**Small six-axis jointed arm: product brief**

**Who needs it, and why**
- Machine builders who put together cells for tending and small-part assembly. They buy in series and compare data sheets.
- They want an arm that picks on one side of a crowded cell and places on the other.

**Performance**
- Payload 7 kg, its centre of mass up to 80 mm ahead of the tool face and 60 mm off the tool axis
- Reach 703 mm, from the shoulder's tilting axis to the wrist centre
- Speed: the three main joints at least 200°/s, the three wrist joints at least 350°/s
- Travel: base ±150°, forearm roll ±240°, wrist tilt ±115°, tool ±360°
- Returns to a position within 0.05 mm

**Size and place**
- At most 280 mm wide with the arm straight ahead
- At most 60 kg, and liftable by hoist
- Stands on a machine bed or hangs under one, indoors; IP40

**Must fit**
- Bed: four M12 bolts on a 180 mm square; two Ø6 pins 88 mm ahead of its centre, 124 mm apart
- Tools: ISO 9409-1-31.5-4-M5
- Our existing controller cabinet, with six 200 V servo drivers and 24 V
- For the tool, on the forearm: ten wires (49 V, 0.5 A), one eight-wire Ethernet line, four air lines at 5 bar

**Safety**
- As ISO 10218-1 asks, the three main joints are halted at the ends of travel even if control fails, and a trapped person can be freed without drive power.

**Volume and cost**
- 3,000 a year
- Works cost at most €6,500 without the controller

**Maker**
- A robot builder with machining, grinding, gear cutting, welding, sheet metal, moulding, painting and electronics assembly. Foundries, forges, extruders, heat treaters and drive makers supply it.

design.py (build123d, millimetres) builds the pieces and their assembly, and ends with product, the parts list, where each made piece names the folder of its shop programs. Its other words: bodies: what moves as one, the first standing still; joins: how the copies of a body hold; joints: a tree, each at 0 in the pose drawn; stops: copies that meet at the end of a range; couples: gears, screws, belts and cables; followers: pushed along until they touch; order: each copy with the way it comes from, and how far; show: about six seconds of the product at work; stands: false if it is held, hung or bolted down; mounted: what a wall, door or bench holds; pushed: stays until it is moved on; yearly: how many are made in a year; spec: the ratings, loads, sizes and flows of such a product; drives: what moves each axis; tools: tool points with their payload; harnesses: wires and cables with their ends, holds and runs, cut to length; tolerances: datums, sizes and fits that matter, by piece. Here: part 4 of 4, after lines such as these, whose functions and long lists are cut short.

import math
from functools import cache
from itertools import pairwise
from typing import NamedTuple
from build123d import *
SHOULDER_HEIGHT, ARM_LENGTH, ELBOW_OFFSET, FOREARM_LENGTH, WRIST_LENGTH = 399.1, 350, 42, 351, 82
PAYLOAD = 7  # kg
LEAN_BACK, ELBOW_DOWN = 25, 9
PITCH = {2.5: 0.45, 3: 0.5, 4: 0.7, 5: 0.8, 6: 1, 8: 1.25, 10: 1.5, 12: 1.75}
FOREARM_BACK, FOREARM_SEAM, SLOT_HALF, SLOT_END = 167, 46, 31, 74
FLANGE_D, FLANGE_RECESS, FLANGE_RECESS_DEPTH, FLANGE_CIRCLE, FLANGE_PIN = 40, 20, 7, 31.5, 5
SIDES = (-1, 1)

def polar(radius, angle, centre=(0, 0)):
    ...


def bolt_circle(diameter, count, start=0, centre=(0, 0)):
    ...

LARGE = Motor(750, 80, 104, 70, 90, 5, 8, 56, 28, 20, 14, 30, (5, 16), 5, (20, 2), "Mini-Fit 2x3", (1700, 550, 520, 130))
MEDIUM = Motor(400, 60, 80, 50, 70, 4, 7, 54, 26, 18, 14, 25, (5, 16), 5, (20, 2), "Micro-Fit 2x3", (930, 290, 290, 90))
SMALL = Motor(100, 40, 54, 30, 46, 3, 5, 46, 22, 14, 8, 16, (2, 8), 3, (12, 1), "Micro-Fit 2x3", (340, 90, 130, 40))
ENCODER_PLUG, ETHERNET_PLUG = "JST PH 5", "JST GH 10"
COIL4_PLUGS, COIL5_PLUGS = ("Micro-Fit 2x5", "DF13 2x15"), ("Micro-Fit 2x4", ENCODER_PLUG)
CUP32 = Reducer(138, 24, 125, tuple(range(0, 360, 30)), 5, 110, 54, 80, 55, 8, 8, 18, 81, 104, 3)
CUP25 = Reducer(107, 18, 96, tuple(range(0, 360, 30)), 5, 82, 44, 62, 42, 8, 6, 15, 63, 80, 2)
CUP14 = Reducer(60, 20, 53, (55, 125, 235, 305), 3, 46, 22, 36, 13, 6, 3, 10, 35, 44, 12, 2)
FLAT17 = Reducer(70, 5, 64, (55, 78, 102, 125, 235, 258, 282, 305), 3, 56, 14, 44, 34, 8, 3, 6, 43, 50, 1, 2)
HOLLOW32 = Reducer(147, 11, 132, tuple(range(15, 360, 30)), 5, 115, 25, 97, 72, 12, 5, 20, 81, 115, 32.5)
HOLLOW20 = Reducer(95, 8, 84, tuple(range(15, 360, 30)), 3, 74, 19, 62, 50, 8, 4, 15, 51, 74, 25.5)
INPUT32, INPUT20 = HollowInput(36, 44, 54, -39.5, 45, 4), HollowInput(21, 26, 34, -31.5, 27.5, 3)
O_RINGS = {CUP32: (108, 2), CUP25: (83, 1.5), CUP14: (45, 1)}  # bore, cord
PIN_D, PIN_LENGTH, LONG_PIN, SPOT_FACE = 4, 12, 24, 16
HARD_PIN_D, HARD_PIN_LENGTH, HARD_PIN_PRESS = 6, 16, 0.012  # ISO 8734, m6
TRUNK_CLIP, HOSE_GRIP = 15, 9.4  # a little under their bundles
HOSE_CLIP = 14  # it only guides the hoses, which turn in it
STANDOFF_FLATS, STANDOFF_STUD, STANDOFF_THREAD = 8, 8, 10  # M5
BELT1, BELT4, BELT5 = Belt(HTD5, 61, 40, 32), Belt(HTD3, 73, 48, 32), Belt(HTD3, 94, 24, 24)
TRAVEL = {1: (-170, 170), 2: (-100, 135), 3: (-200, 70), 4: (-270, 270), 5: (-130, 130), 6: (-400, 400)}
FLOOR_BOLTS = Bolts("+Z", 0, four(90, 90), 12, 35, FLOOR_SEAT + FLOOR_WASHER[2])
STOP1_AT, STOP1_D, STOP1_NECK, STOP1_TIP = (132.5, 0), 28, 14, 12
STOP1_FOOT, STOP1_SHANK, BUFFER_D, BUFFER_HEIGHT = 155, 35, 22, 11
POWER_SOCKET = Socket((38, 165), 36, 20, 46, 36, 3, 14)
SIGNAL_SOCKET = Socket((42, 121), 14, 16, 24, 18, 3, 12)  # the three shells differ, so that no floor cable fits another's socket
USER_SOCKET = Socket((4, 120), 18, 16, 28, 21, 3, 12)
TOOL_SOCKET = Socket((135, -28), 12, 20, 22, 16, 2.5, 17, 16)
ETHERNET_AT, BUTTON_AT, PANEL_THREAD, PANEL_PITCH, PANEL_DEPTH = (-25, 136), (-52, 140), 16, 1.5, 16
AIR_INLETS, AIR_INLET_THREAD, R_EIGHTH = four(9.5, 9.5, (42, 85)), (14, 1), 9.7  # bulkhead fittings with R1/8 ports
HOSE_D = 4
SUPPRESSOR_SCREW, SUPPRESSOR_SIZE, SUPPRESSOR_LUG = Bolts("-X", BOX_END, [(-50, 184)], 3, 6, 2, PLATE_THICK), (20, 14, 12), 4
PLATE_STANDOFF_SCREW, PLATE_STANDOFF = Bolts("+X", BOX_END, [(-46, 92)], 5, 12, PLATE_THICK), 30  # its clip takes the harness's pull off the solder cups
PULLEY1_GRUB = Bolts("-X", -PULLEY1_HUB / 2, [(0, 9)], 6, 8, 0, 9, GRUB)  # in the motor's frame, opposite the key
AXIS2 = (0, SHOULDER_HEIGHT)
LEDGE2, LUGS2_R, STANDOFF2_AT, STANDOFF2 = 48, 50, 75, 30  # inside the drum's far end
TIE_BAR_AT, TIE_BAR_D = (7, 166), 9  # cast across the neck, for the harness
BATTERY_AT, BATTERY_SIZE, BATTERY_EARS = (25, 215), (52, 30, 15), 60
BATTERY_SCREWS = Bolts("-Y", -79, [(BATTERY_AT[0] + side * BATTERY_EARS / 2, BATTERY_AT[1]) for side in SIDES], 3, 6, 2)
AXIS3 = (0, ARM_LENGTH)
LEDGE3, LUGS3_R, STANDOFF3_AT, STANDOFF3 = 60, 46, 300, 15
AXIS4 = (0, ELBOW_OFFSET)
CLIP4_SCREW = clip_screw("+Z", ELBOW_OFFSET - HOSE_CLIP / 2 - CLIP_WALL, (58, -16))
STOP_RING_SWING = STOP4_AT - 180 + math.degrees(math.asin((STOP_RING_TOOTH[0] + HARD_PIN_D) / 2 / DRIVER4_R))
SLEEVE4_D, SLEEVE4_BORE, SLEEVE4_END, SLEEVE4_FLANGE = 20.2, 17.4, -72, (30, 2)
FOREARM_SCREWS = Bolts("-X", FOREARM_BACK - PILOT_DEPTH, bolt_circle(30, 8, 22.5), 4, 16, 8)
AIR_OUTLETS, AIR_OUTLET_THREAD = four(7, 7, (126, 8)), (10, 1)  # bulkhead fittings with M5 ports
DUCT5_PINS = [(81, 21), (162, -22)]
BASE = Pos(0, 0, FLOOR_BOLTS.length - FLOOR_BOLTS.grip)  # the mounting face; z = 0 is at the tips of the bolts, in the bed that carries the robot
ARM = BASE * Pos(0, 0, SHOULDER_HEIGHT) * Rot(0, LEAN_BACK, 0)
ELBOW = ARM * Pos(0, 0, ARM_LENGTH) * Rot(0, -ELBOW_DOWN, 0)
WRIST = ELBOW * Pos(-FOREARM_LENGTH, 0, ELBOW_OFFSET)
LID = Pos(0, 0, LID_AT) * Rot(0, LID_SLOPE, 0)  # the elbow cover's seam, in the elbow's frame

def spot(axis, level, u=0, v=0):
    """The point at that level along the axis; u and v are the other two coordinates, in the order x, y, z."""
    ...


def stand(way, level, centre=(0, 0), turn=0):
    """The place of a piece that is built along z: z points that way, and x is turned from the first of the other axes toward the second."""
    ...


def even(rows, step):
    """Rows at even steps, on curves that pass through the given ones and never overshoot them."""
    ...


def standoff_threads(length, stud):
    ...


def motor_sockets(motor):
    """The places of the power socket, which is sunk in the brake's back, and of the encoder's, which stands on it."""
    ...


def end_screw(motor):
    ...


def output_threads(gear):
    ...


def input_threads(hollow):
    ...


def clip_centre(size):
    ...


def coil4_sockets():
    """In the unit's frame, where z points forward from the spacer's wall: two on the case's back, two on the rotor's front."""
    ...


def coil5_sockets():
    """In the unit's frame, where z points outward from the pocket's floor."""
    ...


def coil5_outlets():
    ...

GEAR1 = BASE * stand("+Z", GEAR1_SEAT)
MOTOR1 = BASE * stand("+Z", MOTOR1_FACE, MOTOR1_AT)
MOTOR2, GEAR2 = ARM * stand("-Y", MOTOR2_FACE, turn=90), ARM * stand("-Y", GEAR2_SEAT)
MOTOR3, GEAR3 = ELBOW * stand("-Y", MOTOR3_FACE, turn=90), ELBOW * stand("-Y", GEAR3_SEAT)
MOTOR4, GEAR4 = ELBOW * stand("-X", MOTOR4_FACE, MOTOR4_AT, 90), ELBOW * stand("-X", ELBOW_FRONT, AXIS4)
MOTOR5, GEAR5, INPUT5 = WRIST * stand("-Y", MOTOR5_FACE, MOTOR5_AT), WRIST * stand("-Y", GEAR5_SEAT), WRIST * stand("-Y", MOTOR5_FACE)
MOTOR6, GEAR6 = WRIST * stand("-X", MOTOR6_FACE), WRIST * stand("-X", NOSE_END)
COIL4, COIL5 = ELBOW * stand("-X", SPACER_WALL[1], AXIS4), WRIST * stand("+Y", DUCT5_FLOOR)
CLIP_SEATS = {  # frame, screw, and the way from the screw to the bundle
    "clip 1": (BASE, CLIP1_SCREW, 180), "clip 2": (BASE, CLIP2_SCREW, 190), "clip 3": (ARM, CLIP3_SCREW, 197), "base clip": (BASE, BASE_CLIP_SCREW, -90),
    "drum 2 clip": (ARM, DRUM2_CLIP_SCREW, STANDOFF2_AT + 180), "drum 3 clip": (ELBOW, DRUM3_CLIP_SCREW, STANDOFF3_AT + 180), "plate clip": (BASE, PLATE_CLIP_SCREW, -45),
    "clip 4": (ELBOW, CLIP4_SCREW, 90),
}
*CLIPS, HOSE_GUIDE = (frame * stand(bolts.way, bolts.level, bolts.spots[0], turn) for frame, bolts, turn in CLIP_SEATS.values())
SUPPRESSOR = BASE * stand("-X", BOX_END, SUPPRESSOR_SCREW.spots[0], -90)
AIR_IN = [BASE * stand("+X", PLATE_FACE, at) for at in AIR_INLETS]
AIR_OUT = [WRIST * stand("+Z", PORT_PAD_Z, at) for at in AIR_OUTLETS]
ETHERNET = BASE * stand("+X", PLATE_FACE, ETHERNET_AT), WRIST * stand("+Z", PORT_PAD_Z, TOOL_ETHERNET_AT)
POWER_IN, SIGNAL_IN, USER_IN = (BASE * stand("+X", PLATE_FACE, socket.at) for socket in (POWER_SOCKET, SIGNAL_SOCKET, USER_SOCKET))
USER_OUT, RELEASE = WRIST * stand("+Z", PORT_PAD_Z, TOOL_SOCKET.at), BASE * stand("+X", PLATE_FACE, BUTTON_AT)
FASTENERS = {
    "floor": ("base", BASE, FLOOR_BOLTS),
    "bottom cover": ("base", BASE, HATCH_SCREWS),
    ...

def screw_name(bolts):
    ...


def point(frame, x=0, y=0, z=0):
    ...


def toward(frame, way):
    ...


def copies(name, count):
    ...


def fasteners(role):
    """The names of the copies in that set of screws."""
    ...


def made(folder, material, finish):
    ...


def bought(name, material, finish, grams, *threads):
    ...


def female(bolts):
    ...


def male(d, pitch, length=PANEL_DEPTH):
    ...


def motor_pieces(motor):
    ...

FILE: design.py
def reducer_pieces(axis, gear, kind, grams, input_holes=None, finish="grey steel"):
    name = f"strain wave reducer with crossed roller output bearing, {kind}"
    return {
        f"Axis {axis} circular spline": bought(name, "alloy steel", finish, grams[0], *(female(gear.retaining_screws()) if axis in (2, 3) else ())),
        f"Axis {axis} flexspline": bought(name, "alloy steel", "blackened steel", grams[1], *female(output_threads(gear))),
        f"Axis {axis} wave generator": bought(name, "bearing steel", "bright steel", grams[2], *(female(input_holes) if input_holes else ())),
    }


def belt_piece(size, grams):
    pitch, width = size.toothing[:2]
    return {**bought(f"timing belt round-tooth {pitch} mm, {width} wide, endless, {pitch * size.teeth} long, {size.teeth} teeth", "rubber", "black rubber", grams), "flexible": True}


def standoff_piece(length, grams, stud=True):
    name = f"male-female hexagon standoff M5 x {length} + {STANDOFF_STUD}" if stud else f"female-female hexagon standoff M5 x {length}"
    threads = [thread for bolts in standoff_threads(length, stud) for thread in female(bolts)] + [male(5, PITCH[5], STANDOFF_STUD)] * stud
    return bought(f"{name}, {STANDOFF_FLATS} across flats", "steel", "zinc steel", grams, *threads)


WHITE, DIE_CAST = "#e6e4dc paint", "aluminium A380"
CAST = "aluminium A356"  # a heat treater hardens the castings to T6 before they are milled; that is not one of this shop's steps
SUPPORT_BEARING = "sealed deep groove ball bearing 61808, 40 x 52 x 7, 4.5 kN"
# The cable coils, the large lip seals, the reducers' dowel and retaining holes and the Ø60 housing of reducer 6 are made to order by their suppliers; listed as bought
COIL4_NAME = "flexible printed cable coil unit (clock spring), 10 power ways for 600 V (two of them earth, 10 milliohm each) and 30 screened signal ways on separate foils, 600 degrees, bore 40"
COIL5_NAME = "flexible printed cable coil unit (clock spring), 7 power ways for 600 V (two of them earth, 10 milliohm each) and 5 signal ways, 300 degrees"
PIECES = {
    "Base": made("base", CAST, WHITE),
    "Gear housing": made("gear_housing", CAST, "aluminium"),
    "Shoulder": made("shoulder", CAST, WHITE),
    "Shoulder cable housing": made("shoulder_cable_housing", CAST, WHITE),
    "Upper arm": made("upper_arm", CAST, WHITE),
    "Arm cable housing": made("arm_cable_housing", CAST, WHITE),
    "Elbow housing": made("elbow_housing", CAST, WHITE),
    "Spacer housing": made("spacer_housing", CAST, WHITE),
    "Forearm": made("forearm", CAST, WHITE),
    "Forearm cable housing": made("forearm_cable_housing", CAST, WHITE),
    "Wrist": made("wrist", CAST, WHITE),
    "Near shoulder cover": made("near_shoulder_cover", DIE_CAST, WHITE),
    "Far shoulder cover": made("far_shoulder_cover", DIE_CAST, WHITE),
    "Near arm cover": made("near_arm_cover", DIE_CAST, WHITE),
    "Far arm cover": made("far_arm_cover", DIE_CAST, WHITE),
    "Elbow cover": made("elbow_cover", DIE_CAST, WHITE),
    "Forearm cover": made("forearm_cover", DIE_CAST, WHITE),
    "Wrist cover": made("wrist_cover", DIE_CAST, WHITE),
    "Pad": made("pad", "ABS", "black plastic"),
    **{f"{link} gasket": made(f"{link.lower()}_gasket", "rubber NBR", "light grey rubber") for link in ("Shoulder", "Arm", "Elbow", "Forearm", "Wrist")},
    "Bottom cover": made("bottom_cover", "steel DC01", "zinc steel"),
    "Connector plate": made("connector_plate", "mild steel S235", WHITE),
    "Shoulder top cover": made("shoulder_top_cover", "steel DC01", WHITE),
    **{f"Axis {axis} motor plate": made(f"axis{axis}_motor_plate", "mild steel S235", "zinc steel") for axis in (1, 4, 5)},
    **{f"Axis {axis} clamp ring": made(f"axis{axis}_clamp_ring", "steel C45", "blackened steel") for axis in (1, 2, 3)},
    "Axis 4 stop ring": made("axis4_stop_ring", "alloy steel 42CrMo4", "blackened steel"),
    "Axis 1 sleeve": made("axis1_sleeve", "acetal (POM)", "white plastic"),
    "Axis 4 sleeve": made("axis4_sleeve", "acetal (POM)", "white plastic"),
    "Axis 2 adapter": made("axis2_adapter", "aluminium 6061-T6", "aluminium"),
    "Axis 3 adapter": made("axis3_adapter", "aluminium 6061-T6", "aluminium"),
    **{f"Axis {axis} dog": made(f"axis{axis}_dog", "steel C45", "blackened steel") for axis in (2, 3)},
    **{f"Axis {axis} stop pad": made(f"axis{axis}_stop_pad", "PA6", "#e8e0c8 plastic") for axis in (2, 3)},
    "Axis 4 stop pad": made("axis4_stop_pad", "TPU", "#b5651d plastic"),  # 60 Shore D
    "Stop pin": made("stop_pin", "alloy steel 42CrMo4", "blackened steel"),
    "Axis 4 shaft": made("axis4_shaft", "alloy steel 42CrMo4", "bright steel"),
    "Gear cap": made("gear_cap", "steel C45", "blackened steel"),
    "Tool flange": made("tool_flange", "alloy steel 42CrMo4", "dark grey steel"),
    "Encoder board": made("encoder_board", "FR4", "green"),
    **motor_pieces(LARGE), **motor_pieces(MEDIUM), **motor_pieces(SMALL),
    **reducer_pieces(1, HOLLOW32, "sealed hollow unit 32, 80 to 1, 118 N m, 304 at peak, bore 36", (3060, 900, 400), input_threads(INPUT32)),
    **reducer_pieces(2, CUP32, "high-torque cup unit 32, 120 to 1, 178 N m, 459 at peak", (2050, 780, 370)),
    **reducer_pieces(3, CUP25, "high-torque cup unit 25, 100 to 1, 87 N m, 204 at peak", (930, 370, 200)),
    **reducer_pieces(4, HOLLOW20, "sealed hollow unit 20, 50 to 1, 25 N m, 56 at peak, bore 21", (938, 276, 120), input_threads(INPUT20)),
    **reducer_pieces(5, FLAT17, "flat unit 17 with input shaft, 80 to 1, 15 N m, 29 at peak", (210, 115, 75), end_screw(SMALL)),
    **reducer_pieces(6, CUP14, "high-torque cup unit 14, 50 to 1, 7 N m, 23 at peak", (335, 80, 35), finish="blackened steel"),
    **{f"Axis {axis} O-ring": {"bought": "ORING {}x{}".format(*O_RINGS[gear])} for axis, gear in ((2, CUP32), (3, CUP25), (6, CUP14))},
    "Large key": bought("parallel key DIN 6885 A 5 x 5 x 16", "steel C45", "bright steel", 3),
    "Small key": bought("parallel key DIN 6885 A 2 x 2 x 8", "steel C45", "bright steel", 0.25),
    "Large end washer": bought("shaft end washer 5.3 x 20 x 2", "steel", "zinc steel", 4.6),
    "Small end washer": bought("shaft end washer 3.3 x 12 x 1", "steel", "zinc steel", 0.8),
    "Floor washer": bought("hardened washer 13 x 20 x 2, 300 HV", "steel", "zinc steel", 2.8),
    "Wide pulley 40": bought("timing pulley HTD 5M, 40 teeth, 15 mm belt, bore 36, bolt-on web", "aluminium", "aluminium", 58),
    "Wide pulley 32": bought("timing pulley HTD 5M, 32 teeth, 15 mm belt, bore 14, keyway, no flanges", "aluminium", "aluminium", 95, *female(PULLEY1_GRUB)),
    "Pulley 48": bought("timing pulley HTD 3M, 48 teeth, 6 mm belt, bore 21, bolt-on hub, no flanges", "aluminium", "aluminium", 41),
    "Pulley 32": bought("timing pulley HTD 3M, 32 teeth, 6 mm belt, bore 8, keyway", "aluminium", "aluminium", 17),
    "Pulley 24": bought("timing pulley HTD 3M, 24 teeth, 6 mm belt, bore 8, keyway", "aluminium", "aluminium", 10),
    "Plain pulley 24": bought("timing pulley HTD 3M, 24 teeth, 6 mm belt, bore 8, keyway, no flanges", "aluminium", "aluminium", 8),
    "Axis 1 belt": belt_piece(BELT1, 17),
    "Axis 4 belt": belt_piece(BELT4, 2.9),
    "Axis 5 belt": belt_piece(BELT5, 3.7),
    "Support bearing outer ring": bought(SUPPORT_BEARING, "bearing steel", "ground steel", 16),
    "Support bearing inner ring": bought(SUPPORT_BEARING, "bearing steel", "ground steel", 17),
    "Axis 2 seal": bought("axial lip seal 140 x 148 x 6, nbr", "rubber NBR", "black rubber", 11),
    "Axis 3 seal": bought("axial lip seal 118 x 126 x 6, nbr", "rubber NBR", "black rubber", 9),
    "Stop buffer": bought(f"polyurethane buffer sleeve {STOP1_TIP} x {BUFFER_D} x {BUFFER_HEIGHT}, 95 Shore A", "TPU", "dark grey plastic", 3.5),
    "Dowel pin": {"bought": f"ISO2338 {PIN_D}x{PIN_LENGTH}"},
    "Long dowel pin": {"bought": f"ISO2338 {PIN_D}x{LONG_PIN}"},
    "Hardened pin": bought(f"hardened dowel pin ISO 8734 {HARD_PIN_D} m6 x {HARD_PIN_LENGTH}", "bearing steel", "ground steel", 3.5),
    "Axis 4 cable coil case": bought(COIL4_NAME, "PBT-GF30", "black plastic", 50),
    "Axis 4 cable coil hub": bought(COIL4_NAME, "PBT-GF30", "#c8862a plastic", 60),
    "Axis 5 cable coil case": bought(COIL5_NAME, "PBT-GF30", "black plastic", 25),
    "Axis 5 cable coil hub": bought(COIL5_NAME, "PBT-GF30", "#c8862a plastic", 22),
    "Battery pack": bought("primary lithium battery pack 3.6 V, two AA cells with fuse and diode, with lead", "ABS", "blue plastic", 45),
    "Harness clip": bought(f"cushioned loop clamp for a {TRUNK_CLIP} mm bundle, 12 wide, M5", "steel", "zinc steel", 10),
    "Hose clip": bought(f"cushioned loop clamp for a {HOSE_CLIP} mm bundle, 12 wide, M5", "steel", "zinc steel", 9),
    "Long standoff": standoff_piece(STANDOFF2, 12.7),
    "Short standoff": standoff_piece(STANDOFF3, 6.5),
    "Plate standoff": standoff_piece(PLATE_STANDOFF, 10, stud=False),
    "Hose grommet": bought("split cable clamping grommet for a 19 mm hole and a 10 mm bundle", "rubber NBR", "black rubber", 2),
    "Hole plug": bought("push-in hole plug for a 39 mm hole", "LDPE", "#e6e4dc plastic", 3),
    "Power socket": bought("circular flange socket, shell 36, 26 solder contacts, 500 V, 13 A", "zinc", "nickel", 85),
    "Signal socket": bought("circular flange socket, shell 14, 6 solder contacts, 60 V, 3 A", "zinc", "nickel", 18),
    "User socket": bought("circular flange socket, shell 18, 10 solder contacts, 60 V, 3 A", "zinc", "nickel", 25),
    "Tool socket": bought("circular flange socket, shell 12, 10 solder contacts, 60 V, 2 A", "zinc", "chrome", 16),
    "Ethernet socket": bought("M12 X-coded panel socket, 8 pins, M16 body, with cap and rear header", "brass", "#cdbf9c metal", 28, male(PANEL_THREAD, PANEL_PITCH)),
    "Brake release button": bought("guarded push button M16, plunger sunk in its collar, two changeover contacts, 24 V, 5 A", "stainless steel", "bright steel", 30, male(PANEL_THREAD, PANEL_PITCH)),
    "Brake suppressor": bought("potted varistor suppressor for 24 V DC brakes, 10 J, with lug and leads", "PBT-GF30", "black plastic", 6),
    "Air inlet": bought("bulkhead push-in fitting M14 x 1, R1/8 port, 4 mm tube, inner hexagon, 10 bar", "brass", "nickel", 20, male(*AIR_INLET_THREAD)),
    "Air outlet": bought("bulkhead push-in fitting M10 x 1, M5 port, 4 mm tube, inner hexagon, 10 bar", "brass", "nickel", 8, male(*AIR_OUTLET_THREAD)),
    # Class 12.9 with thread locker at gears, motors, shaft ends and stops, sealed where they pass into grease; A2 at the covers; 8.8 in the floor; one finish for all
    **{screw_name(b): {"bought": f"{b.standard} M{b.d}x{b.length}", "finish": "bright steel"} for _, _, b in FASTENERS.values()},
}

MOTORS = {1: "750 W-1", 2: "750 W-2", 3: "400 W-1", 4: "100 W-1", 5: "100 W-2", 6: "100 W-3"}
SHAFT_PARTS = {  # key, hub and, except on axis 1, washer on each fast shaft
    1: ("Large key-1", "Wide pulley 32-1"),
    2: ("Large key-2", "Axis 2 wave generator-1", "Large end washer-1"),
    3: ("Large key-3", "Axis 3 wave generator-1", "Large end washer-2"),
    4: ("Small key-1", "Pulley 32-1", "Small end washer-1"),
    5: ("Small key-2", "Pulley 24-1", "Small end washer-2"),
    6: ("Small key-3", "Axis 6 wave generator-1", "Small end washer-3"),
}
INPUT5_PARTS = ("Small key-4", "Plain pulley 24-1", "Small end washer-4")
HARD_PIN_SEATS = {"Axis 2 circular spline-1": (1, 2), "Axis 3 circular spline-1": (3,), "Axis 4 shaft-1": (4,)}


def dowels(*numbers):
    return [f"Dowel pin-{k}" for k in numbers]


def hard_pins(*numbers):
    return [f"Hardened pin-{k}" for k in numbers]


def motor_case(axis):
    return [f"{part} {MOTORS[axis]}" for part in ("Stator", "Brake", "Encoder")]


BODIES = {
    "base": ["Base-1"],
    "shoulder": [
        "Shoulder-1", "Shoulder cable housing-1", "Shoulder top cover-1", "Near shoulder cover-1", "Far shoulder cover-1", *copies("Shoulder gasket", 2), "Axis 1 flexspline-1",
        "Axis 2 flexspline-1", "Axis 2 seal-1", *copies("Axis 2 stop pad", 2), "Axis 1 clamp ring-1", "Axis 2 clamp ring-1", *dowels(1, 2, 9, 10), "Harness clip-1", "Harness clip-2",
    ],
    "upper arm": [
        "Upper arm-1", "Arm cable housing-1", "Near arm cover-1", "Far arm cover-1", *copies("Arm gasket", 2), *motor_case(2), "Axis 2 adapter-1", "Axis 2 O-ring-1",
        "Axis 2 circular spline-1", "Axis 3 flexspline-1", "Axis 3 seal-1", "Axis 2 dog-1", *copies("Axis 3 stop pad", 2), "Axis 3 clamp ring-1",
        *dowels(3, 4, 11), *hard_pins(1, 2), "Encoder board-1", "Battery pack-1", "Long dowel pin-1", "Long standoff-1", "Harness clip-3", "Harness clip-5",
    ],
    "elbow": [
        "Elbow housing-1", "Elbow cover-1", "Elbow gasket-1", "Spacer housing-1", *motor_case(3), *motor_case(4), "Axis 3 adapter-1", "Axis 3 O-ring-1", "Axis 3 circular spline-1",
        "Axis 4 circular spline-1", "Axis 4 motor plate-1", "Axis 4 belt-1", "Axis 4 cable coil case-1", *copies("Axis 4 stop pad", 2), "Axis 3 dog-1",
        *dowels(5, 6), *hard_pins(3), "Long dowel pin-2", "Short standoff-1", "Harness clip-6", "Hose clip-1",
    ],
    "forearm": [
        "Forearm-1", "Forearm cable housing-1", *copies("Forearm cover", 2), *copies("Forearm gasket", 2), "Axis 4 flexspline-1", "Axis 4 shaft-1", "Axis 4 sleeve-1",
        "Axis 4 cable coil hub-1", "Support bearing outer ring-1", *motor_case(5), "Axis 5 motor plate-1", "Axis 5 belt-1", "Axis 5 flexspline-1",
        "Axis 5 cable coil case-1", *dowels(7, 8, 12), *hard_pins(4), "Hose grommet-1", "Hole plug-1", "Tool socket-1", "Ethernet socket-2", *copies("Air outlet", 4),
    ],
    "wrist": [
        "Wrist-1", "Wrist cover-1", "Wrist gasket-1", "Gear cap-1", *motor_case(6), "Axis 5 circular spline-1", "Axis 6 circular spline-1", "Axis 6 O-ring-1",
        "Axis 5 cable coil hub-1", "Support bearing inner ring-1",
    ],
    "flange": ["Tool flange-1", "Axis 6 flexspline-1", *dowels(13, 14)],
    "stop ring": ["Axis 4 stop ring-1"],
    **{f"rotor {axis}": [f"Rotor {MOTORS[axis]}", *parts] for axis, parts in SHAFT_PARTS.items()},
    "input 1": ["Axis 1 wave generator-1", "Wide pulley 40-1"],
    "input 4": ["Axis 4 wave generator-1", "Pulley 48-1"],
    "input 5": ["Axis 5 wave generator-1", *INPUT5_PARTS],
}
for role, (body, _, _) in FASTENERS.items():
    BODIES[body] += fasteners(role)


def hinge(name, on, moves, frame, way="+Z"):
    return {"name": name, "type": "hinge", "on": on, "moves": moves, "at": point(frame), "axis": toward(frame, way)}


def main_axis(number, on, moves, frame, way, posed=0):
    return {**hinge(f"axis {number}", on, moves, frame, way), "range": [end - posed for end in TRAVEL[number]]}


def strain_wave(follows, axis, ratio, member):
    return {"follows": follows, "drive": f"axis {axis}", "ratio": ratio, "between": [f"Axis {axis} wave generator-1", f"Axis {axis} {member}-1"], "unit": True}


def drive(axis, rated, peak, speed):
    return {"joint": f"axis {axis}", "by": [f"Stator {MOTORS[axis]}", f"Rotor {MOTORS[axis]}"], "rated": rated, "peak": peak, "speed": speed, "brake": True}


# ---------------------------------------------------------------- order of assembly
def put(names, frame=None, way=None, travel=60):
    step = {"put": [names] if isinstance(names, str) else list(names)}
    return {**step, "from": toward(frame, way), "travel": travel} if way else step


def screw_in(role):
    _, frame, bolts = FASTENERS[role]
    return put(fasteners(role), frame, bolts.way, bolts.length + 20)


def group(name, *steps):
    return {"group": name, "steps": list(steps)}


def keyed_on(parts, frame, role):
    key, hub, washer = parts
    return [put(key, frame, "+X", 6), put(hub, frame, "+Z"), put(washer, frame, "+Z"), screw_in(role)]


def motor_unit(axis, frame, *carrier):
    """A motor, the adapter or plate that it is screwed to, and the hub on its shaft."""
    mounted = [put(carrier, frame, "+Z"), screw_in(f"motor {axis}")] if carrier else []
    key, *rest = keyed_on(SHAFT_PARTS[axis], frame, f"shaft end {axis}")
    return [put([*motor_case(axis), f"Rotor {MOTORS[axis]}"]), key, *mounted, *rest]


def reducer(axis, whole=True):
    return [f"Axis {axis} {part}-1" for part in ("circular spline", "flexspline", "wave generator")[:2 + whole]]


def closed(link, cover_name, gasket_copy, frame, way):
    return [put(gasket_copy, frame, way), put(cover_name, frame, way), screw_in(link)]


def bolted_output(axis, frame, way):
    return [put(f"Axis {axis} clamp ring-1", frame, way), screw_in(f"output {axis}")]


def stop_pads(axis, frame, way):
    return [put(copies(f"Axis {axis} stop pad", 2), frame, way), screw_in(f"stops {axis}")]


def clip_copy(role):
    return f"Harness clip-{list(CLIP_SEATS).index(role) + 1}"


def clip_on(role, travel=60):
    frame, bolts, _ = CLIP_SEATS[role]
    return [put(clip_copy(role), frame, bolts.way, travel), screw_in(role)]


def belt_on(copy):
    return {"put": [copy], "in_place": "wound"}  # hung on the flanged pulley, slid sideways on to the plain one, and tightened by the plate's slots


def cup_drive(axis, frame):
    parts = (f"Axis {axis} O-ring-1", f"Long dowel pin-{axis - 1}", reducer(axis, False))
    return group(f"drive {axis}", *motor_unit(axis, frame, f"Axis {axis} adapter-1"), *(put(part, frame, "+Z") for part in parts), screw_in(f"adapter {axis}"))


ORDER = [
    # drive units, on the bench
    group(
        "motor 1", put([*motor_case(1), f"Rotor {MOTORS[1]}"]), put("Large key-1", MOTOR1, "+X", 6), put("Wide pulley 32-1", MOTOR1, "+Z"), screw_in("motor pulley 1"),
        put("Axis 1 motor plate-1", MOTOR1, "+Z"), screw_in("motor 1"),
    ),
    group("reducer 1", put(reducer(1)), put("Wide pulley 40-1", BASE, "-Z"), screw_in("pulley 1")),
    group(  # the belt goes down into the well on the reducer's pulley, and is drawn out into the motor's room
        "drive 1", put("Gear housing-1"), put("Axis 1 sleeve-1", BASE, "+Z", 100), screw_in("sleeve"), put("@reducer 1", BASE, "+Z", 120), screw_in("gear 1"),
        put("@motor 1", BASE, "-Z"), belt_on("Axis 1 belt-1"), screw_in("motor plate 1"), screw_in("earth"),
    ),
    cup_drive(2, MOTOR2), cup_drive(3, MOTOR3),
    group("motor 4", *motor_unit(4, MOTOR4, "Axis 4 motor plate-1")),
    group("reducer 4", put(reducer(4)), put("Pulley 48-1", ELBOW, "+X"), screw_in("pulley 4")),
    group("shaft 4", put("Axis 4 shaft-1"), put(hard_pins(4), ELBOW, "-X"), put(dowels(12), ELBOW, "-X")),  # pinned with its flange on the press table
    group("motor 5", *motor_unit(5, MOTOR5, "Axis 5 motor plate-1")),
    group("motor 6", *motor_unit(6, MOTOR6)[:2]),
    # links with their drives, and the cable housings with their seals
    group(
        "upper arm", put("Upper arm-1"), put("@drive 2", ARM, "-Y", 200), screw_in("gear 2"), put(hard_pins(1, 2), ARM, "-Y"), put("Axis 2 dog-1", ARM, "-Y"), screw_in("dog 2"),
        put("Long standoff-1", ARM, "+Y"), *stop_pads(3, ARM, "+Y"), put(dowels(3, 4, 11), ARM, "+Y"),
    ),
    group(
        "elbow", put("Elbow housing-1"), put("@drive 3", ELBOW, "-Y", 200), screw_in("gear 3"), put(hard_pins(3), ELBOW, "-Y"), put("Axis 3 dog-1", ELBOW, "-Y"), screw_in("dog 3"),
        put("Short standoff-1", ELBOW, "+Y"), put("Hose clip-1", ELBOW, "+Z", 100), screw_in("clip 4"), put("@reducer 4", ELBOW, "-X", 80), screw_in("gear 4"),
        put("Axis 4 sleeve-1", ELBOW, "-X", 100), put("@shaft 4", ELBOW, "-X"), screw_in("output 4"), put("Axis 4 stop ring-1", ELBOW, "-X"), put(dowels(5, 6), ELBOW, "-X"),
    ),
    group("spacer", put("Spacer housing-1"), *stop_pads(4, ELBOW, "+X"), put(["Axis 4 cable coil case-1", "Axis 4 cable coil hub-1"], ELBOW, "-X"), screw_in("coil 4")),
    group(
        "wrist", put("Wrist-1"), put("@motor 6", WRIST, "+X", 120), screw_in("motor 6"), *motor_unit(6, MOTOR6)[2:], put("Axis 6 O-ring-1", WRIST, "-X"), put(reducer(6, False), WRIST, "-X"),
        put("Gear cap-1", WRIST, "-X"), screw_in("gear 6"), put(dowels(13, 14), WRIST, "-X"), put("Tool flange-1", WRIST, "-X"), screw_in("tool flange"), put(reducer(5), WRIST, "-Y"), screw_in("gear 5"),
        screw_in("wrist earth"), keyed_on(INPUT5_PARTS, INPUT5, "input end 5")[0], *closed("wrist cover", "Wrist cover-1", "Wrist gasket-1", WRIST, "+X"),
    ),
    group("shoulder cable housing", put("Shoulder cable housing-1"), put("Axis 2 seal-1", BASE, "-Y")),
    group("arm cable housing", put("Arm cable housing-1"), put("Axis 3 seal-1", BASE, "-Y")),
    group(
        "connector plate", put("Connector plate-1"), put(["Power socket-1", "Signal socket-1", "User socket-1"], BASE, "+X"), screw_in("sockets"), screw_in("plate earth"),
        put(["Ethernet socket-1", "Brake release button-1", *copies("Air inlet", 4)], BASE, "+X"), put(["Brake suppressor-1", "Plate standoff-1"], BASE, "-X"),
        screw_in("suppressor"), screw_in("plate standoff"), *clip_on("plate clip"),
    ),
    # base and shoulder, in the build stand
    put("Base-1"), put("Stop pin-1", BASE, "+Z", 80), screw_in("stop pin"), put("Stop buffer-1", BASE, "+Z"), put("@drive 1", BASE, "+Z", 220), screw_in("gear housing"),
    put(dowels(9), BASE, "+Z"), put("Shoulder-1", BASE, "+Z"), *bolted_output(1, BASE, "+Z"), *stop_pads(2, BASE, "+Y"), put(dowels(1, 2, 10), BASE, "+Y", 80),
    # the main harness comes soldered to its plate: its plugs are fed up through axis 1, and each clip is closed round it
    put("@connector plate", BASE, "+X"), screw_in("connector plate"), *clip_on("base clip", 140),
    *clip_on("clip 1"), put("Shoulder top cover-1", BASE, "+Z", 40), screw_in("top cover"), put("Bottom cover-1", BASE, "-Z"), screw_in("bottom cover"),
    # the arm, link by link, with the harness drawn on through each
    put("@upper arm", BASE, "+Y", 240), *bolted_output(2, BASE, "-Y"), put("@elbow", BASE, "+Y", 240), *bolted_output(3, BASE, "-Y"),
    put("@shoulder cable housing", BASE, "+Y", 80), screw_in("shoulder cable housing, inner"), screw_in("shoulder cable housing, outer"),
    screw_in("shoulder earth"), screw_in("arm earth"), *clip_on("drum 2 clip"), *clip_on("clip 2"),
    put("@arm cable housing", BASE, "+Y", 80), screw_in("arm cable housing"), screw_in("elbow earth"), *clip_on("drum 3 clip"), *clip_on("clip 3"),
    # motor 4 goes in once the leads to the cable coil are tied to the post behind its plate, and before the hoses are drawn through its belt
    put("@motor 4", ELBOW, "+X", 200), belt_on("Axis 4 belt-1"), screw_in("motor plate 4"),
    put("Encoder board-1", BASE, "-Y"), screw_in("board"), put("Battery pack-1", BASE, "-Y"), screw_in("battery"),
    put("@spacer", ELBOW, "-X", 80), screw_in("spacer housing"), put("Forearm-1", ELBOW, "-X"), screw_in("forearm"), put("Hose grommet-1", WRIST, "-X", 220), put("Hole plug-1", WRIST, "-X", 140),
    put(["Tool socket-1", "Ethernet socket-2", *copies("Air outlet", 4)], WRIST, "+Z"), screw_in("tool socket"),
    put("@wrist", BASE, "+Y", 120), screw_in("output 5"), *keyed_on(INPUT5_PARTS, INPUT5, "input end 5")[1:],
    put("@motor 5", BASE, "-Y", 120), belt_on("Axis 5 belt-1"), screw_in("motor plate 5"),
    put(dowels(7, 8), BASE, "+Y"), put(["Support bearing outer ring-1", "Support bearing inner ring-1"], BASE, "+Y"), put("Forearm cable housing-1", BASE, "+Y"), screw_in("forearm cable housing"),
    screw_in("forearm earth"), put(["Axis 5 cable coil case-1", "Axis 5 cable coil hub-1"], BASE, "+Y"), screw_in("coil 5"),

    # closing up, once the harnesses are in
    *closed("near forearm cover", "Forearm cover-1", "Forearm gasket-1", BASE, "-Y"), *closed("far forearm cover", "Forearm cover-2", "Forearm gasket-2", BASE, "+Y"),
    *closed("elbow cover", "Elbow cover-1", "Elbow gasket-1", ELBOW * LID, "+Z"),
    *closed("near arm cover", "Near arm cover-1", "Arm gasket-1", BASE, "-Y"), *closed("far arm cover", "Far arm cover-1", "Arm gasket-2", BASE, "+Y"),
    *closed("near shoulder cover", "Near shoulder cover-1", "Shoulder gasket-1", BASE, "-Y"), *closed("far shoulder cover", "Far shoulder cover-1", "Shoulder gasket-2", BASE, "+Y"),
    put("Pad-1", BASE, "-Y"), screw_in("pad"),
    # at the place of use
    *({"put": [washer], "path": [[0, 0, 10], [0, y, 0]]} for washer, (_, y) in zip(copies("Floor washer", 4), FLOOR_BOLTS.spots)),
    *({"put": [bolt], "path": [[0, 0, FLOOR_BOLTS.length + 5], [0, y, 0]]} for bolt, (_, y) in zip(fasteners("floor"), FLOOR_BOLTS.spots)),
]


# ---------------------------------------------------------------- wiring
# The controller stands in its own cabinet, with the fuses, the six drivers, the brake output and the stop circuit that cuts the drives.
#   Motor phases, 200 V: driver > power socket > motor; 4.4 A (axes 1, 2), 2.7 A (axis 3), 1 A (axes 4 to 6), and at peak 11, 7 and 3 A; latching 600 V plugs.
#   Brakes, 24 V, 1.85 A in all: brake output > power socket > the resting contacts of the release button > a splice at each motor; a varistor lies across them.
#   Brake release: the pressed button changes both poles over to a floating 24 V, which the controller gives only with the drives off and its enabling switch held.
#     So neither a knock nor one welded contact lifts a brake.
#   Earth: power socket > a screw of its own on the plate and on every link, and every motor's frame. AWG16 up to the elbow, then two AWG20 wires and two tracks in each coil:
#     about 0.07 ohm to the wrist, with contacts. Each cover is earthed by its screws, whose seats are masked from paint.
#   Board, 24 V, 0.15 A, and its RS-485 link: signal socket > J1.
#   Encoders, 5 V, 60 mA each, RS-485 and 3.6 V backup: J2 > axes 1 to 3, J3 > axes 4 to 6; battery > J4.
#   For the tool: ten screened cores (49 V, 0.5 A), four screened Ethernet pairs and four hoses (5 bar), from the connector plate to the forearm.
# A hanging loop in the base takes the turn of axis 1, and a greased, unbraided spiral behind each of motors 2 and 3 the turn of its axis.
# All wires cross axes 4 and 5 in the two cable coils; only the hoses twist in the hollow shaft of axis 4.
ENCODER_NETS, LINK_NETS = ("+5V", "GND", "SD{}+", "SD{}-", "VBAT"), ("+24V", "GND", "LINK+", "LINK-")
PHASE_WIRE = {1: ("AWG20", 4.4), 2: ("AWG20", 4.4), 3: ("AWG22", 2.7), 4: ("AWG24", 1), 5: ("AWG24", 1), 6: ("AWG24", 1)}
COLOURS = ("red", "black", "blue", "white", "brown", "yellow", "green", "grey", "orange", "violet")
HOSES = range(1, len(AIR_IN) + 1)
HOSE_LOOP = [(-12, 20, 54), (15, -5, 57), (35, -36, 58), (62, -40, 74), (74, -12, 90), (72, 22, 84), (80, 30, 60), (78, 8, 45)]  # a free turn in the elbow
SERVICE_LOOP = [(128, -58, 58), (124, -35, 33), (120, 15, 35), (116, 52, 75)]  # it lets the connector plate come 190 mm out


def plug(copy, kind, place):
    return {"on": copy, "by": kind, "at": point(place), "out": toward(place, "+Z"), "row": toward(place, "+X")}


def motor_plugs(axis, motor, frame):
    power, encoder = (frame * place for place in motor_sockets(motor))
    label = {"keyed": "labelled with its axis"}
    return {f"motor {axis}": plug(f"Brake {MOTORS[axis]}", motor.plug, power) | label, f"encoder {axis}": plug(f"Encoder {MOTORS[axis]}", ENCODER_PLUG, encoder) | label}


def plug_pair(name, copy, kinds, frame, places):
    return {f"{name} {use}": plug(copy, kind, frame * place) for use, kind, place in zip(("power", "signal"), kinds, places)}


def solder_cups(copy, frame, depth, *rings):
    """On the back of a panel socket; each ring is (diameter, contacts)."""
    cups = [at for diameter, count in rings for at in bolt_circle(diameter, count)]
    return {"on": copy, "by": "solder", "at": point(frame, z=-depth), "out": toward(frame, "-Z"), "pins": {str(k + 1): point(frame, *at, -depth) for k, at in enumerate(cups)}}


def fittings(name, places):
    return {f"{name.lower()} {k}": {"on": f"{name}-{k}", "by": "fitting", "at": point(place, z=-PANEL_DEPTH), "out": toward(place, "-Z")} for k, place in zip(HOSES, places)}


def earth_ring(role, way):
    """Under a screw of its own, on a spot that is masked from paint."""
    _, frame, bolts = FASTENERS[role]
    return {role: {"on": fasteners(role)[0], "by": f"ring M{bolts.d}", "at": point(frame, *spot(bolts.way, bolts.level, *bolts.spots[0])), "out": toward(frame, way), "row": toward(frame, bolts.way)}}


def breakout(frame, at, way):
    return {"at": point(frame, *at), "along": toward(frame, way)}


def splices(body, frame, at, way):
    """Crimped and sleeved, for earth and the two brake wires."""
    return {"by": "splice", "body": body, **breakout(frame, at, way)}


def later(copy, ends):
    """These are plugged or closed once that copy is in."""
    return {name: {**end, "after": copy} for name, end in ends.items()}


def clipped(*roles):
    places = dict(zip(CLIP_SEATS, CLIPS))
    return {role: {"by": clip_copy(role), **breakout(places[role], clip_centre(TRUNK_CLIP), "+Y")} for role in roles}


def spiral(centre, *stations):
    """Points round an axis along y, about every 45 degrees through stations (angle, radius, y)."""
    return [tuple(spot("Y", y, *polar(radius, angle, centre))) for angle, radius, y in even(sorted(stations), 45)][::1 if stations[0] < stations[-1] else -1]


def run(start, length, end, frame=BASE, *points, cover=None):
    via = [start, length, *(point(frame, *at) for at in points), end]
    return {"via": via, "cover": cover} if cover else via


def phases(axis, start, first, end, end_first=1):
    size, amps = PHASE_WIRE[axis]
    return [[f"M{axis}{phase}", f"{start}.{first + k}", f"{end}.{end_first + k}", f"{size} {COLOURS[k]} PTFE flex 600 V", amps] for k, phase in enumerate("UVW")]


def earth(start, end, size="AWG20"):
    return ["PE", start, end, f"{size} green-yellow PTFE flex 600 V"]


def brake(start, first, end, end_first, amps):
    return [[net, f"{start}.{first + k}", f"{end}.{end_first + k}", f"AWG24 {colour} PTFE flex 600 V", amps] for k, (net, colour) in enumerate((("BRAKE", "yellow"), ("BRAKE 0V", "grey")))]


def earth_and_brake(start, first, end, end_first, size, amps):
    return [earth(f"{start}.{first}", f"{end}.{end_first}", size), *brake(start, first + 1, end, end_first + 1, amps)]


def signal_cable(nets, start, first, end, end_first, amps, loaded=2):
    # The screen's drain wire is crimped in with GND, or goes by a spare contact to the socket's shell; it is not listed as a core
    cores = [[net, str(first + k), str(end_first + k), COLOURS[k], amps if k < loaded else 0.01] for k, net in enumerate(nets)]
    return {"kind": f"{len(nets)}x0.08 twisted screened torsion robot cable", "d": 2.6, "from": start, "to": end, "cores": cores}


def encoder_nets(axis):
    return [net.format(1 if axis < 4 else 2) for net in ENCODER_NETS]


def encoder_cable(axis, start, first, end, end_first=1):
    return signal_cable(encoder_nets(axis), start, first, end, end_first, 0.06)


def user_cables(start, first, end, end_first):
    return [signal_cable([f"USER{k + n + 1}" for n in range(5)], start, first + k, end, end_first + k, 0.5, 5) for k in (0, 5)]


def ethernet_pairs(start, first, end, end_first):
    """Each pair has its own screen and jacket, so that they bend one by one."""
    return [signal_cable([f"ETH {pair}+", f"ETH {pair}-"], start, first + 2 * k, end, end_first + 2 * k, 0.01) for k, pair in enumerate("ABCD")]


MAIN_HARNESS = {
    "name": "Main harness",
    "after": "Dowel pin-1",
    "ends": {
        "power": solder_cups("Power socket-1", POWER_IN, POWER_SOCKET.back, (24, 16), (14, 10)),
        "link": solder_cups("Signal socket-1", SIGNAL_IN, SIGNAL_SOCKET.back, (7, 6)) | {"keyed": "shell 14, 6 contacts"},
        "user": solder_cups("User socket-1", USER_IN, USER_SOCKET.back, (9, 10)) | {"keyed": "shell 18, 10 contacts"},
        "release": solder_cups("Brake release button-1", RELEASE, PANEL_DEPTH, (9, 6)),  # for each pole: pressed, common, resting
        "suppressor": {"on": "Brake suppressor-1", "by": "lead", "at": point(SUPPRESSOR, SUPPRESSOR_SIZE[0], 0, SUPPRESSOR_SIZE[2]), "out": toward(SUPPRESSOR, "+Z"), "row": toward(SUPPRESSOR, "+Y"), "pitch": 5},
        "ethernet": plug("Ethernet socket-1", ETHERNET_PLUG, ETHERNET[0] * stand("-Z", -PANEL_DEPTH)),
        **earth_ring("earth", "+X"), **earth_ring("plate earth", "-Z"), **fittings("Air inlet", AIR_IN), **motor_plugs(1, LARGE, MOTOR1),
        **later("Harness clip-5", earth_ring("shoulder earth", "+Z") | earth_ring("arm earth", (1, 0, 0.6)) | motor_plugs(2, LARGE, MOTOR2)),
        **later("Harness clip-6", earth_ring("elbow earth", (-1, 0, 0.3)) | motor_plugs(3, MEDIUM, MOTOR3)),
        **later("Axis 4 belt-1", motor_plugs(4, SMALL, MOTOR4)),
        **later("Battery pack-1", {ref: {"board": "Encoder board-1", "ref": ref} for ref in ("J1", "J2", "J3")}),
        **plug_pair("coil", "Axis 4 cable coil case-1", COIL4_PLUGS, COIL4, coil4_sockets()[0]),
        **later("Air outlet-1", fittings("Air outlet", AIR_OUT)),
        "splice 1": splices("base", BASE, (40, 42, 54), (0, -0.2, -1)),
        "splice 2": splices("upper arm", ARM, (-10, 24, 52), (-1, 0.3, -0.3)),
        "splice 3": splices("elbow", ELBOW, (2, 18, 44), (1, 0, -0.1)),
    },
    "holds": {
        "plate": breakout(BASE, (121, -14.5, 100), (0, -1, -1)),
        "rear": breakout(BASE, (80, 54, 112), (-1, 0, 0.3)),
        **clipped("plate clip", "base clip", "clip 1"),
        **later("Harness clip-2", clipped("clip 2", "drum 2 clip")),
        "neck": breakout(ARM, (24, 8, 80), "+Z"),
        "fork": breakout(ARM, (31, 6, 125), "+Z"),
        "board": breakout(ARM, (19, -100, 205), (0, -0.4, 1)),
        **later("Harness clip-2", {
            "near bar": {"tie": "Upper arm-1", **breakout(ARM, (TIE_BAR_AT[0] + 11, -36, TIE_BAR_AT[1]), "-Y")},
            "far bar": {"tie": "Upper arm-1", **breakout(ARM, (TIE_BAR_AT[0] + 14, 38, TIE_BAR_AT[1]), "+Y")},
        }),
        **later("Harness clip-3", clipped("clip 3", "drum 3 clip")),
        "elbow": breakout(ELBOW, (-33, 36, 28), (0.3, -0.8, 0.9)),
        **later("Harness clip-3", {"post tie": {"tie": "Elbow housing-1", **breakout(ELBOW, (-80, 32, 70), "-X")}}),
        "back": breakout(ELBOW, (15, 30, 58), (1, 0.3, 0)),
        "grommet": {"by": "Hose grommet-1", **breakout(WRIST, (FOREARM_SCREWS.at(FOREARM_SCREWS.grip / 2), 0, 0), "-X")},
    },
    "runs": [
        # on the connector plate, and in a service loop behind motor 1
        run("power", 115, "plate", BASE, (128, 36, 156), (114, 12, 128)),
        run("link", 90, "plate", BASE, (128, 34, 121), (118, 6, 114)),
        run("user", 45, "plate"),
        run("release", 90, "plate", BASE, (126, -42, 140), (118, -16, 122)),
        run("suppressor", 105, "plate", BASE, (126, -42, 152), (116, -14, 124)),
        run("ethernet", 72, "plate", BASE, (124, -18, 134), (116, -6, 116)),
        run("plate earth", 105, "plate", BASE, (150, -32, 152), (126, -24, 142), (118, -12, 120)),
        *(run(f"air inlet {k}", length, "plate") for k, length in zip(HOSES, (85, 62, 68, 85))),
        run("plate", 28, "plate clip"),
        run("plate clip", 245, "rear", BASE, *SERVICE_LOOP, cover="braid"),
        run("rear", 50, "earth"),
        run("rear", 90, "splice 1"),
        run("splice 1", 75, "motor 1", BASE, (42, 33, 22), (52, 32, 14)),
        run("splice 1", 140, "encoder 1", BASE, (30, 20, 22), (28, -12, 14), (48, -30, 14)),
        run("rear", 83, "base clip", cover="braid"),
        # in a hanging loop and up through axis 1, then in a spiral round axis 2
        run("base clip", 455, "clip 1", BASE, (-48, 46, 102), (-74, 22, 62), (-48, 2, 26), (-8, 0, 52), (0, 0, 125), (0, -5, 205), (0, 8, 236), cover="braid"),
        run("clip 1", 91, "clip 2", BASE, (-4, 82, 256), cover="braid"),
        run("clip 2", 90, "shoulder earth", BASE, (-12, 98, 324), (14, 86, 324)),
        run("clip 2", 415, "drum 2 clip", BASE, *spiral(AXIS2, (195, 41, 110), (-150, 38, 92), (-265, 35, 89))),
        run("drum 2 clip", 145, "neck", ARM, (34, 79, 24), (44, 56, 20), (41, 34, 35), cover="ties"),
        run("neck", 50, "splice 2"),
        run("splice 2", 65, "arm earth", ARM, (-26, 38, 50), (-12, 50, 48)),
        run("splice 2", 125, "motor 2", ARM, (-42, 28, 26), (-48, 60, 12), (-39, 75, 5)),
        run("neck", 130, "encoder 2", ARM, (24, 34, 46), (24, 62, 32), (27, 78, 15)),
        run("neck", 46, "fork", cover="braid"),
        run("fork", 68, "near bar", cover="braid"),
        run("near bar", 88, "board", ARM, (20, -76, 172), (20, -95, 188), cover="braid"),
        run("board", 70, "J1", ARM, (2, -111, 236)),
        run("board", 62, "J2", ARM, (12, -111, 236)),
        run("board", 62, "J3", ARM, (28, -111, 236)),
        run("fork", 61, "far bar", cover="braid"),
        run("far bar", 140, "clip 3", ARM, (22, 70, 173), (18, 92, 200), cover="braid"),
        # in a spiral round axis 3, and through axis 4
        run("clip 3", 520, "drum 3 clip", ARM, *spiral(AXIS3, (195, 45, 107), (-260, 43, 89), (-365, 34, 86))),
        run("drum 3 clip", 118, "elbow", ELBOW, *spiral((0, 0), (245, 34, 78), (195, 37, 61)), cover="ties"),
        run("elbow", 47, "splice 3"),
        run("splice 3", 75, "elbow earth", ELBOW, (20, 34, 38), (6, 54, 40)),
        run("splice 3", 115, "motor 3", ELBOW, (16, 42, 34), (-4, 62, 30), (-20, 66, 14)),
        run("splice 3", 145, "encoder 3", ELBOW, (34, 30, 28), (38, 58, 16), (30, 70, 6)),
        run("elbow", 84, "post tie", ELBOW, (-36, 26, 50), (-56, 31, 66), cover="braid"),
        run("post tie", 130, "coil power", ELBOW, (-94, 42, 76), (-97, 40, 92), (-105, 16, 96), (-122, -4, 97), (-138, -11, 93)),
        run("post tie", 140, "coil signal", ELBOW, (-100, 43, 74), (-103, 44, 91), (-107, 26, 96), (-122, 16, 97), (-140, 12, 93)),
        run("elbow", 68, "back", ELBOW, (-14, 24, 53), cover="ties"),
        run("back", 65, "motor 4", ELBOW, (34, 28, 74), (24, 17, 90)),
        run("back", 115, "encoder 4", ELBOW, (48, 20, 72), (42, -10, 89)),
        run("elbow", 545, "grommet", ELBOW, *HOSE_LOOP, (CLIP4_SCREW.spots[0][0], *AXIS4), (SLEEVE4_END, *AXIS4)),
        *(run("grommet", length, f"air outlet {k}") for k, length in zip(HOSES, (63, 73, 70, 61))),
    ],
    "wires": [
        *(wire for axis in (1, 2, 3, 4) for wire in phases(axis, "power", 3 * axis - 2, f"motor {axis}")),
        *phases(5, "power", 13, "coil power"), *phases(6, "power", 16, "coil power", 4),
        earth("power.19", "earth.1", "AWG16"), earth("power.20", "plate earth.1", "AWG16"), earth("power.21", "splice 2.1", "AWG16"), earth("power.26", "splice 1.1", "AWG18"),
        earth("splice 1.1", "shoulder earth.1"), earth("splice 2.1", "arm earth.1", "AWG18"), earth("splice 3.1", "elbow earth.1", "AWG18"), earth("splice 3.1", "coil power.10"),
        ["RELEASE 24V", "power.22", "release.1", "AWG22 orange PTFE", 1.85],
        ["RELEASE 0V", "power.23", "release.4", "AWG22 violet PTFE", 1.85],
        ["BRAKE OUT", "power.24", "release.3", "AWG22 white PTFE", 1.85],
        ["BRAKE OUT 0V", "power.25", "release.6", "AWG22 brown PTFE", 1.85],
        ["BRAKE", "release.2", "splice 1.2", "AWG22 yellow PTFE", 1.85],
        ["BRAKE 0V", "release.5", "splice 1.3", "AWG22 grey PTFE", 1.85],
        *brake("suppressor", 1, "splice 1", 2, 0),
        *earth_and_brake("splice 1", 1, "motor 1", 4, "AWG20", 0.4),
        *brake("splice 1", 2, "splice 2", 2, 1.45),
        *earth_and_brake("splice 2", 1, "motor 2", 4, "AWG20", 0.4),
        *earth_and_brake("splice 2", 1, "splice 3", 1, "AWG16", 1.05),
        *earth_and_brake("splice 3", 1, "motor 3", 4, "AWG22", 0.3),
        *earth_and_brake("splice 3", 1, "motor 4", 4, "AWG22", 0.25),
        *earth_and_brake("splice 3", 1, "coil power", 7, "AWG20", 0.5),
    ],
    "cables": [
        signal_cable(LINK_NETS, "link", 1, "J1", 1, 0.15),
        *(encoder_cable(axis, "J2", 5 * axis - 4, f"encoder {axis}") for axis in (1, 2, 3)),
        encoder_cable(4, "J3", 1, "encoder 4"), encoder_cable(5, "J3", 6, "coil signal"), encoder_cable(6, "J3", 11, "coil signal", 6),
        *user_cables("user", 1, "coil signal", 11), *ethernet_pairs("ethernet", 1, "coil signal", 21),
        *({"kind": "torsion-rated PU hose 4 mm", "d": HOSE_D, "from": f"air inlet {k}", "to": f"air outlet {k}"} for k in HOSES),
    ],
}
FOREARM_HARNESS = {
    "name": "Forearm harness",
    "after": "Axis 5 cable coil case-1",
    "ends": {
        **plug_pair("hub", "Axis 4 cable coil hub-1", COIL4_PLUGS, COIL4, coil4_sockets()[1]),
        **plug_pair("coil", "Axis 5 cable coil case-1", COIL5_PLUGS, COIL5, coil5_sockets()),
        **motor_plugs(5, SMALL, MOTOR5), **earth_ring("forearm earth", "-X"),
        "tool": solder_cups("Tool socket-1", USER_OUT, TOOL_SOCKET.back, (7, 10)),
        "ethernet": plug("Ethernet socket-2", ETHERNET_PLUG, ETHERNET[1] * stand("-Z", -PANEL_DEPTH)),
        "splice": splices("forearm", WRIST, (140, 24, -6), "+Y"),
    },
    "runs": [
        run("hub power", 60, "splice", WRIST, (137, -8, -26), (138, 4, -12)),
        run("splice", 65, "motor 5", WRIST, (130, 50, 2), (112, 52, 3)),
        run("splice", 125, "coil power", WRIST, (130, 48, 14), (100, 50, 16), (65, 47, 11)),
        run("splice", 60, "forearm earth", WRIST, (136, 44, 4), (128, 40, 18)),
        run("hub signal", 97, "encoder 5", WRIST, (136, 24, -30), (134, 48, -30), (116, 55, -27)),
        run("hub signal", 145, "coil signal", WRIST, (136, 24, -33), (126, 49, -34), (95, 51, -33), (66, 48, -14)),
        run("hub signal", 110, "tool", WRIST, (136, 4, -24), (140, -18, -6), (137, -28, 18)),
        run("hub signal", 115, "ethernet", WRIST, (130, 4, -24), (127, -16, 2), (114, -25, 22)),
    ],
    "wires": [
        *phases(5, "hub power", 1, "motor 5"), *phases(6, "hub power", 4, "coil power"),
        *earth_and_brake("hub power", 7, "splice", 1, "AWG20", 0.5), earth("hub power.10", "splice.1"), earth("splice.1", "forearm earth.1"),
        *earth_and_brake("splice", 1, "motor 5", 4, "AWG22", 0.25),
        *earth_and_brake("splice", 1, "coil power", 4, "AWG20", 0.25), earth("splice.1", "coil power.7"),
    ],
    "cables": [
        encoder_cable(5, "hub signal", 1, "encoder 5"), encoder_cable(6, "hub signal", 6, "coil signal"),
        *user_cables("hub signal", 11, "tool", 1), *ethernet_pairs("hub signal", 21, "ethernet", 1),
    ],
}
WRIST_LEADS = {
    "name": "Wrist leads",
    "after": "Small key-4",
    "ends": {**plug_pair("hub", "Axis 5 cable coil hub-1", COIL5_PLUGS, COIL5, coil5_outlets()), **motor_plugs(6, SMALL, MOTOR6), **earth_ring("wrist earth", (0, 0.9, 0.43))},
    "runs": [
        run("hub power", 135, "motor 6", WRIST, (6, 22.5, -9), (40, 22, -14), (55, 8, -19), (55, -12, -16)),
        run("hub power", 90, "wrist earth", WRIST, (6, 22.5, -5), (36, 22, -10)),
        run("hub signal", 130, "encoder 6", WRIST, (12, 22.5, 7), (40, 22, 14), (55, 8, 19), (55, -12, 16), cover="twisted"),
    ],
    "wires": [
        *phases(6, "hub power", 1, "motor 6"), *earth_and_brake("hub power", 4, "motor 6", 4, "AWG22", 0.25), earth("hub power.7", "wrist earth.1"),
        *([net, f"hub signal.{k + 1}", f"encoder 6.{k + 1}", f"AWG28 {COLOURS[k]} PTFE", 0.06] for k, net in enumerate(encoder_nets(6))),
    ],
}
BATTERY_LEAD = {
    "name": "Battery lead",
    "after": "Battery pack-1",
    "ends": {
        "cells": {"on": "Battery pack-1", "by": "lead", "at": point(ARM, BATTERY_AT[0] + 20, BATTERY_SCREWS.at(BATTERY_SIZE[2]), BATTERY_AT[1]), "out": toward(ARM, "-Y"), "row": toward(ARM, "+X"), "pitch": 2},
        "J4": {"board": "Encoder board-1", "ref": "J4"},
    },
    "runs": [run("cells", 55, "J4", ARM, (48, -108, 234))],
    "wires": [[net, f"cells.{k + 1}", f"J4.{k + 1}", f"AWG26 {COLOURS[k]}", 0.01] for k, net in enumerate(("CELL", "GND"))],
}
HARNESSES = [MAIN_HARNESS, FOREARM_HARNESS, WRIST_LEADS, BATTERY_LEAD]

# ---------------------------------------------------------------- close tolerances
# The forearm's cable housing carries a bearing, so its dowels are tight in both pieces; each pair of holes is reamed in one set-up.
DOWEL_POSITION = 0.02  # diameter of the zone
TOLERANCES = {
    piece: {"features": [{"at": [x, SLOT_HALF + side, z], "size": "H7", "position": DOWEL_POSITION} for x, z in DUCT5_PINS]}
    for side, piece in zip(SIDES, ("Forearm", "Forearm cable housing"))
}

product = {
    "name": "Six-axis industrial arm, 7 kg at 703 mm",
    "yearly": 3000,
    "pieces": PIECES,
    "bodies": BODIES,
    "joins": [  # the other pins are m6 in H7 too, at one end at least, and shut in by their blind holes
        ["Support bearing inner ring-1", "Wrist-1", "glue"],  # retaining compound
        ["Stop buffer-1", "Stop pin-1", "glue"],
        *([pin, seat, "press"] for seat, numbers in HARD_PIN_SEATS.items() for pin in hard_pins(*numbers)),
        ["Axis 2 seal-1", "Shoulder cable housing-1", "press"],
        ["Axis 3 seal-1", "Arm cable housing-1", "press"],
        ["Hose grommet-1", "Forearm-1", "press"],
        ["Hole plug-1", "Forearm-1", "snap"],
    ],
    "joints": [
        main_axis(1, "base", "shoulder", GEAR1, "+Z"),
        main_axis(2, "shoulder", "upper arm", ARM, "-Y", -LEAN_BACK),
        main_axis(3, "upper arm", "elbow", ELBOW, "-Y", ELBOW_DOWN),
        main_axis(4, "elbow", "forearm", GEAR4, "+Z"),
        main_axis(5, "forearm", "wrist", WRIST, "-Y"),
        main_axis(6, "wrist", "flange", GEAR6, "+Z"),
        {**hinge("stop ring", "elbow", "stop ring", GEAR4), "range": [side * round(STOP_RING_SWING, 1) for side in SIDES]},
        hinge("input 1", "base", "input 1", GEAR1),
        hinge("input 4", "elbow", "input 4", GEAR4),
        hinge("input 5", "forearm", "input 5", INPUT5),
        hinge("rotor 1", "base", "rotor 1", MOTOR1),
        hinge("rotor 2", "upper arm", "rotor 2", MOTOR2),
        hinge("rotor 3", "elbow", "rotor 3", MOTOR3),
        hinge("rotor 4", "elbow", "rotor 4", MOTOR4),
        hinge("rotor 5", "forearm", "rotor 5", MOTOR5),
        hinge("rotor 6", "wrist", "rotor 6", MOTOR6),
    ],
    "couples": [
        strain_wave("input 1", 1, -80, "flexspline"),
        {"follows": "rotor 1", "drive": "input 1", "between": ["Wide pulley 32-1", "Wide pulley 40-1"], "belt": "Axis 1 belt-1"},
        strain_wave("rotor 2", 2, 120, "flexspline"),
        strain_wave("rotor 3", 3, 100, "flexspline"),
        strain_wave("input 4", 4, -50, "flexspline"),
        {"follows": "rotor 4", "drive": "input 4", "between": ["Pulley 32-1", "Pulley 48-1"], "belt": "Axis 4 belt-1"},
        strain_wave("input 5", 5, 81, "circular spline"),
        {"follows": "rotor 5", "drive": "input 5", "between": ["Pulley 24-1", "Plain pulley 24-1"], "belt": "Axis 5 belt-1"},
        strain_wave("rotor 6", 6, -50, "flexspline"),
    ],
    "followers": [{"joint": "stop ring", "between": ["Axis 4 stop ring-1", *hard_pins(4)], "pushed": True}],
    "stops": [{"joint": "stop ring", "at": side * round(STOP_RING_SWING, 1), "between": ["Axis 4 stop ring-1", f"Axis 4 stop pad-{k}"]} for side, k in zip(SIDES, (2, 1))],
    # Each rating is the lesser of the reducer's and of motor torque x ratio x 0.65 to 0.7; a motor's peak is three times its rated torque.
    "drives": [drive(1, 118, 304, 288), drive(2, 178, 459, 240), drive(3, 87, 204, 300), drive(4, 16, 50, 400), drive(5, 15, 29, 405), drive(6, 7, 23, 600)],
    "tools": [{"on": "Tool flange-1", "at": point(WRIST, -WRIST_LENGTH), "payload_kg": PAYLOAD}],
    "harnesses": HARNESSES,
    "tolerances": TOLERANCES,
    "order": ORDER,
    "show": [
        {"move": {"axis 1": 70, "axis 2": 50, "axis 3": 5, "axis 5": 51, "axis 6": -120}, "seconds": 1.2},
        {"move": {"axis 2": 72, "axis 3": 14, "axis 5": 20}, "seconds": 0.7},
        {"move": {"axis 2": 40, "axis 3": -10, "axis 5": 76}, "seconds": 0.7},
        {"move": {"axis 1": -105, "axis 2": 30, "axis 3": -45, "axis 4": 150, "axis 5": -60, "axis 6": 290}, "seconds": 1.6},
        {"move": {"axis 2": 65, "axis 3": -40, "axis 4": 180, "axis 5": -81}, "seconds": 0.8},
        {"move": {f"axis {number}": 0 for number in TRAVEL}, "seconds": 1.4},
    ],
    "stands": False,
    "mounted": ["Base-1", *fasteners("floor")],
    "spec": {
        "grams": 52000, "watts": 390, "ip": 40,
        "mates": [["Tool flange-1", f"PCD {FLANGE_CIRCLE}"], ["Base-1", f"holes {2 * FLOOR_BOLTS.spots[0][0]}"]],
        "loads": [{"on": "Tool flange-1", "newtons": round(9.81 * PAYLOAD), "way": [0, 0, -1], "at": point(WRIST, -WRIST_LENGTH)}],
    },
}
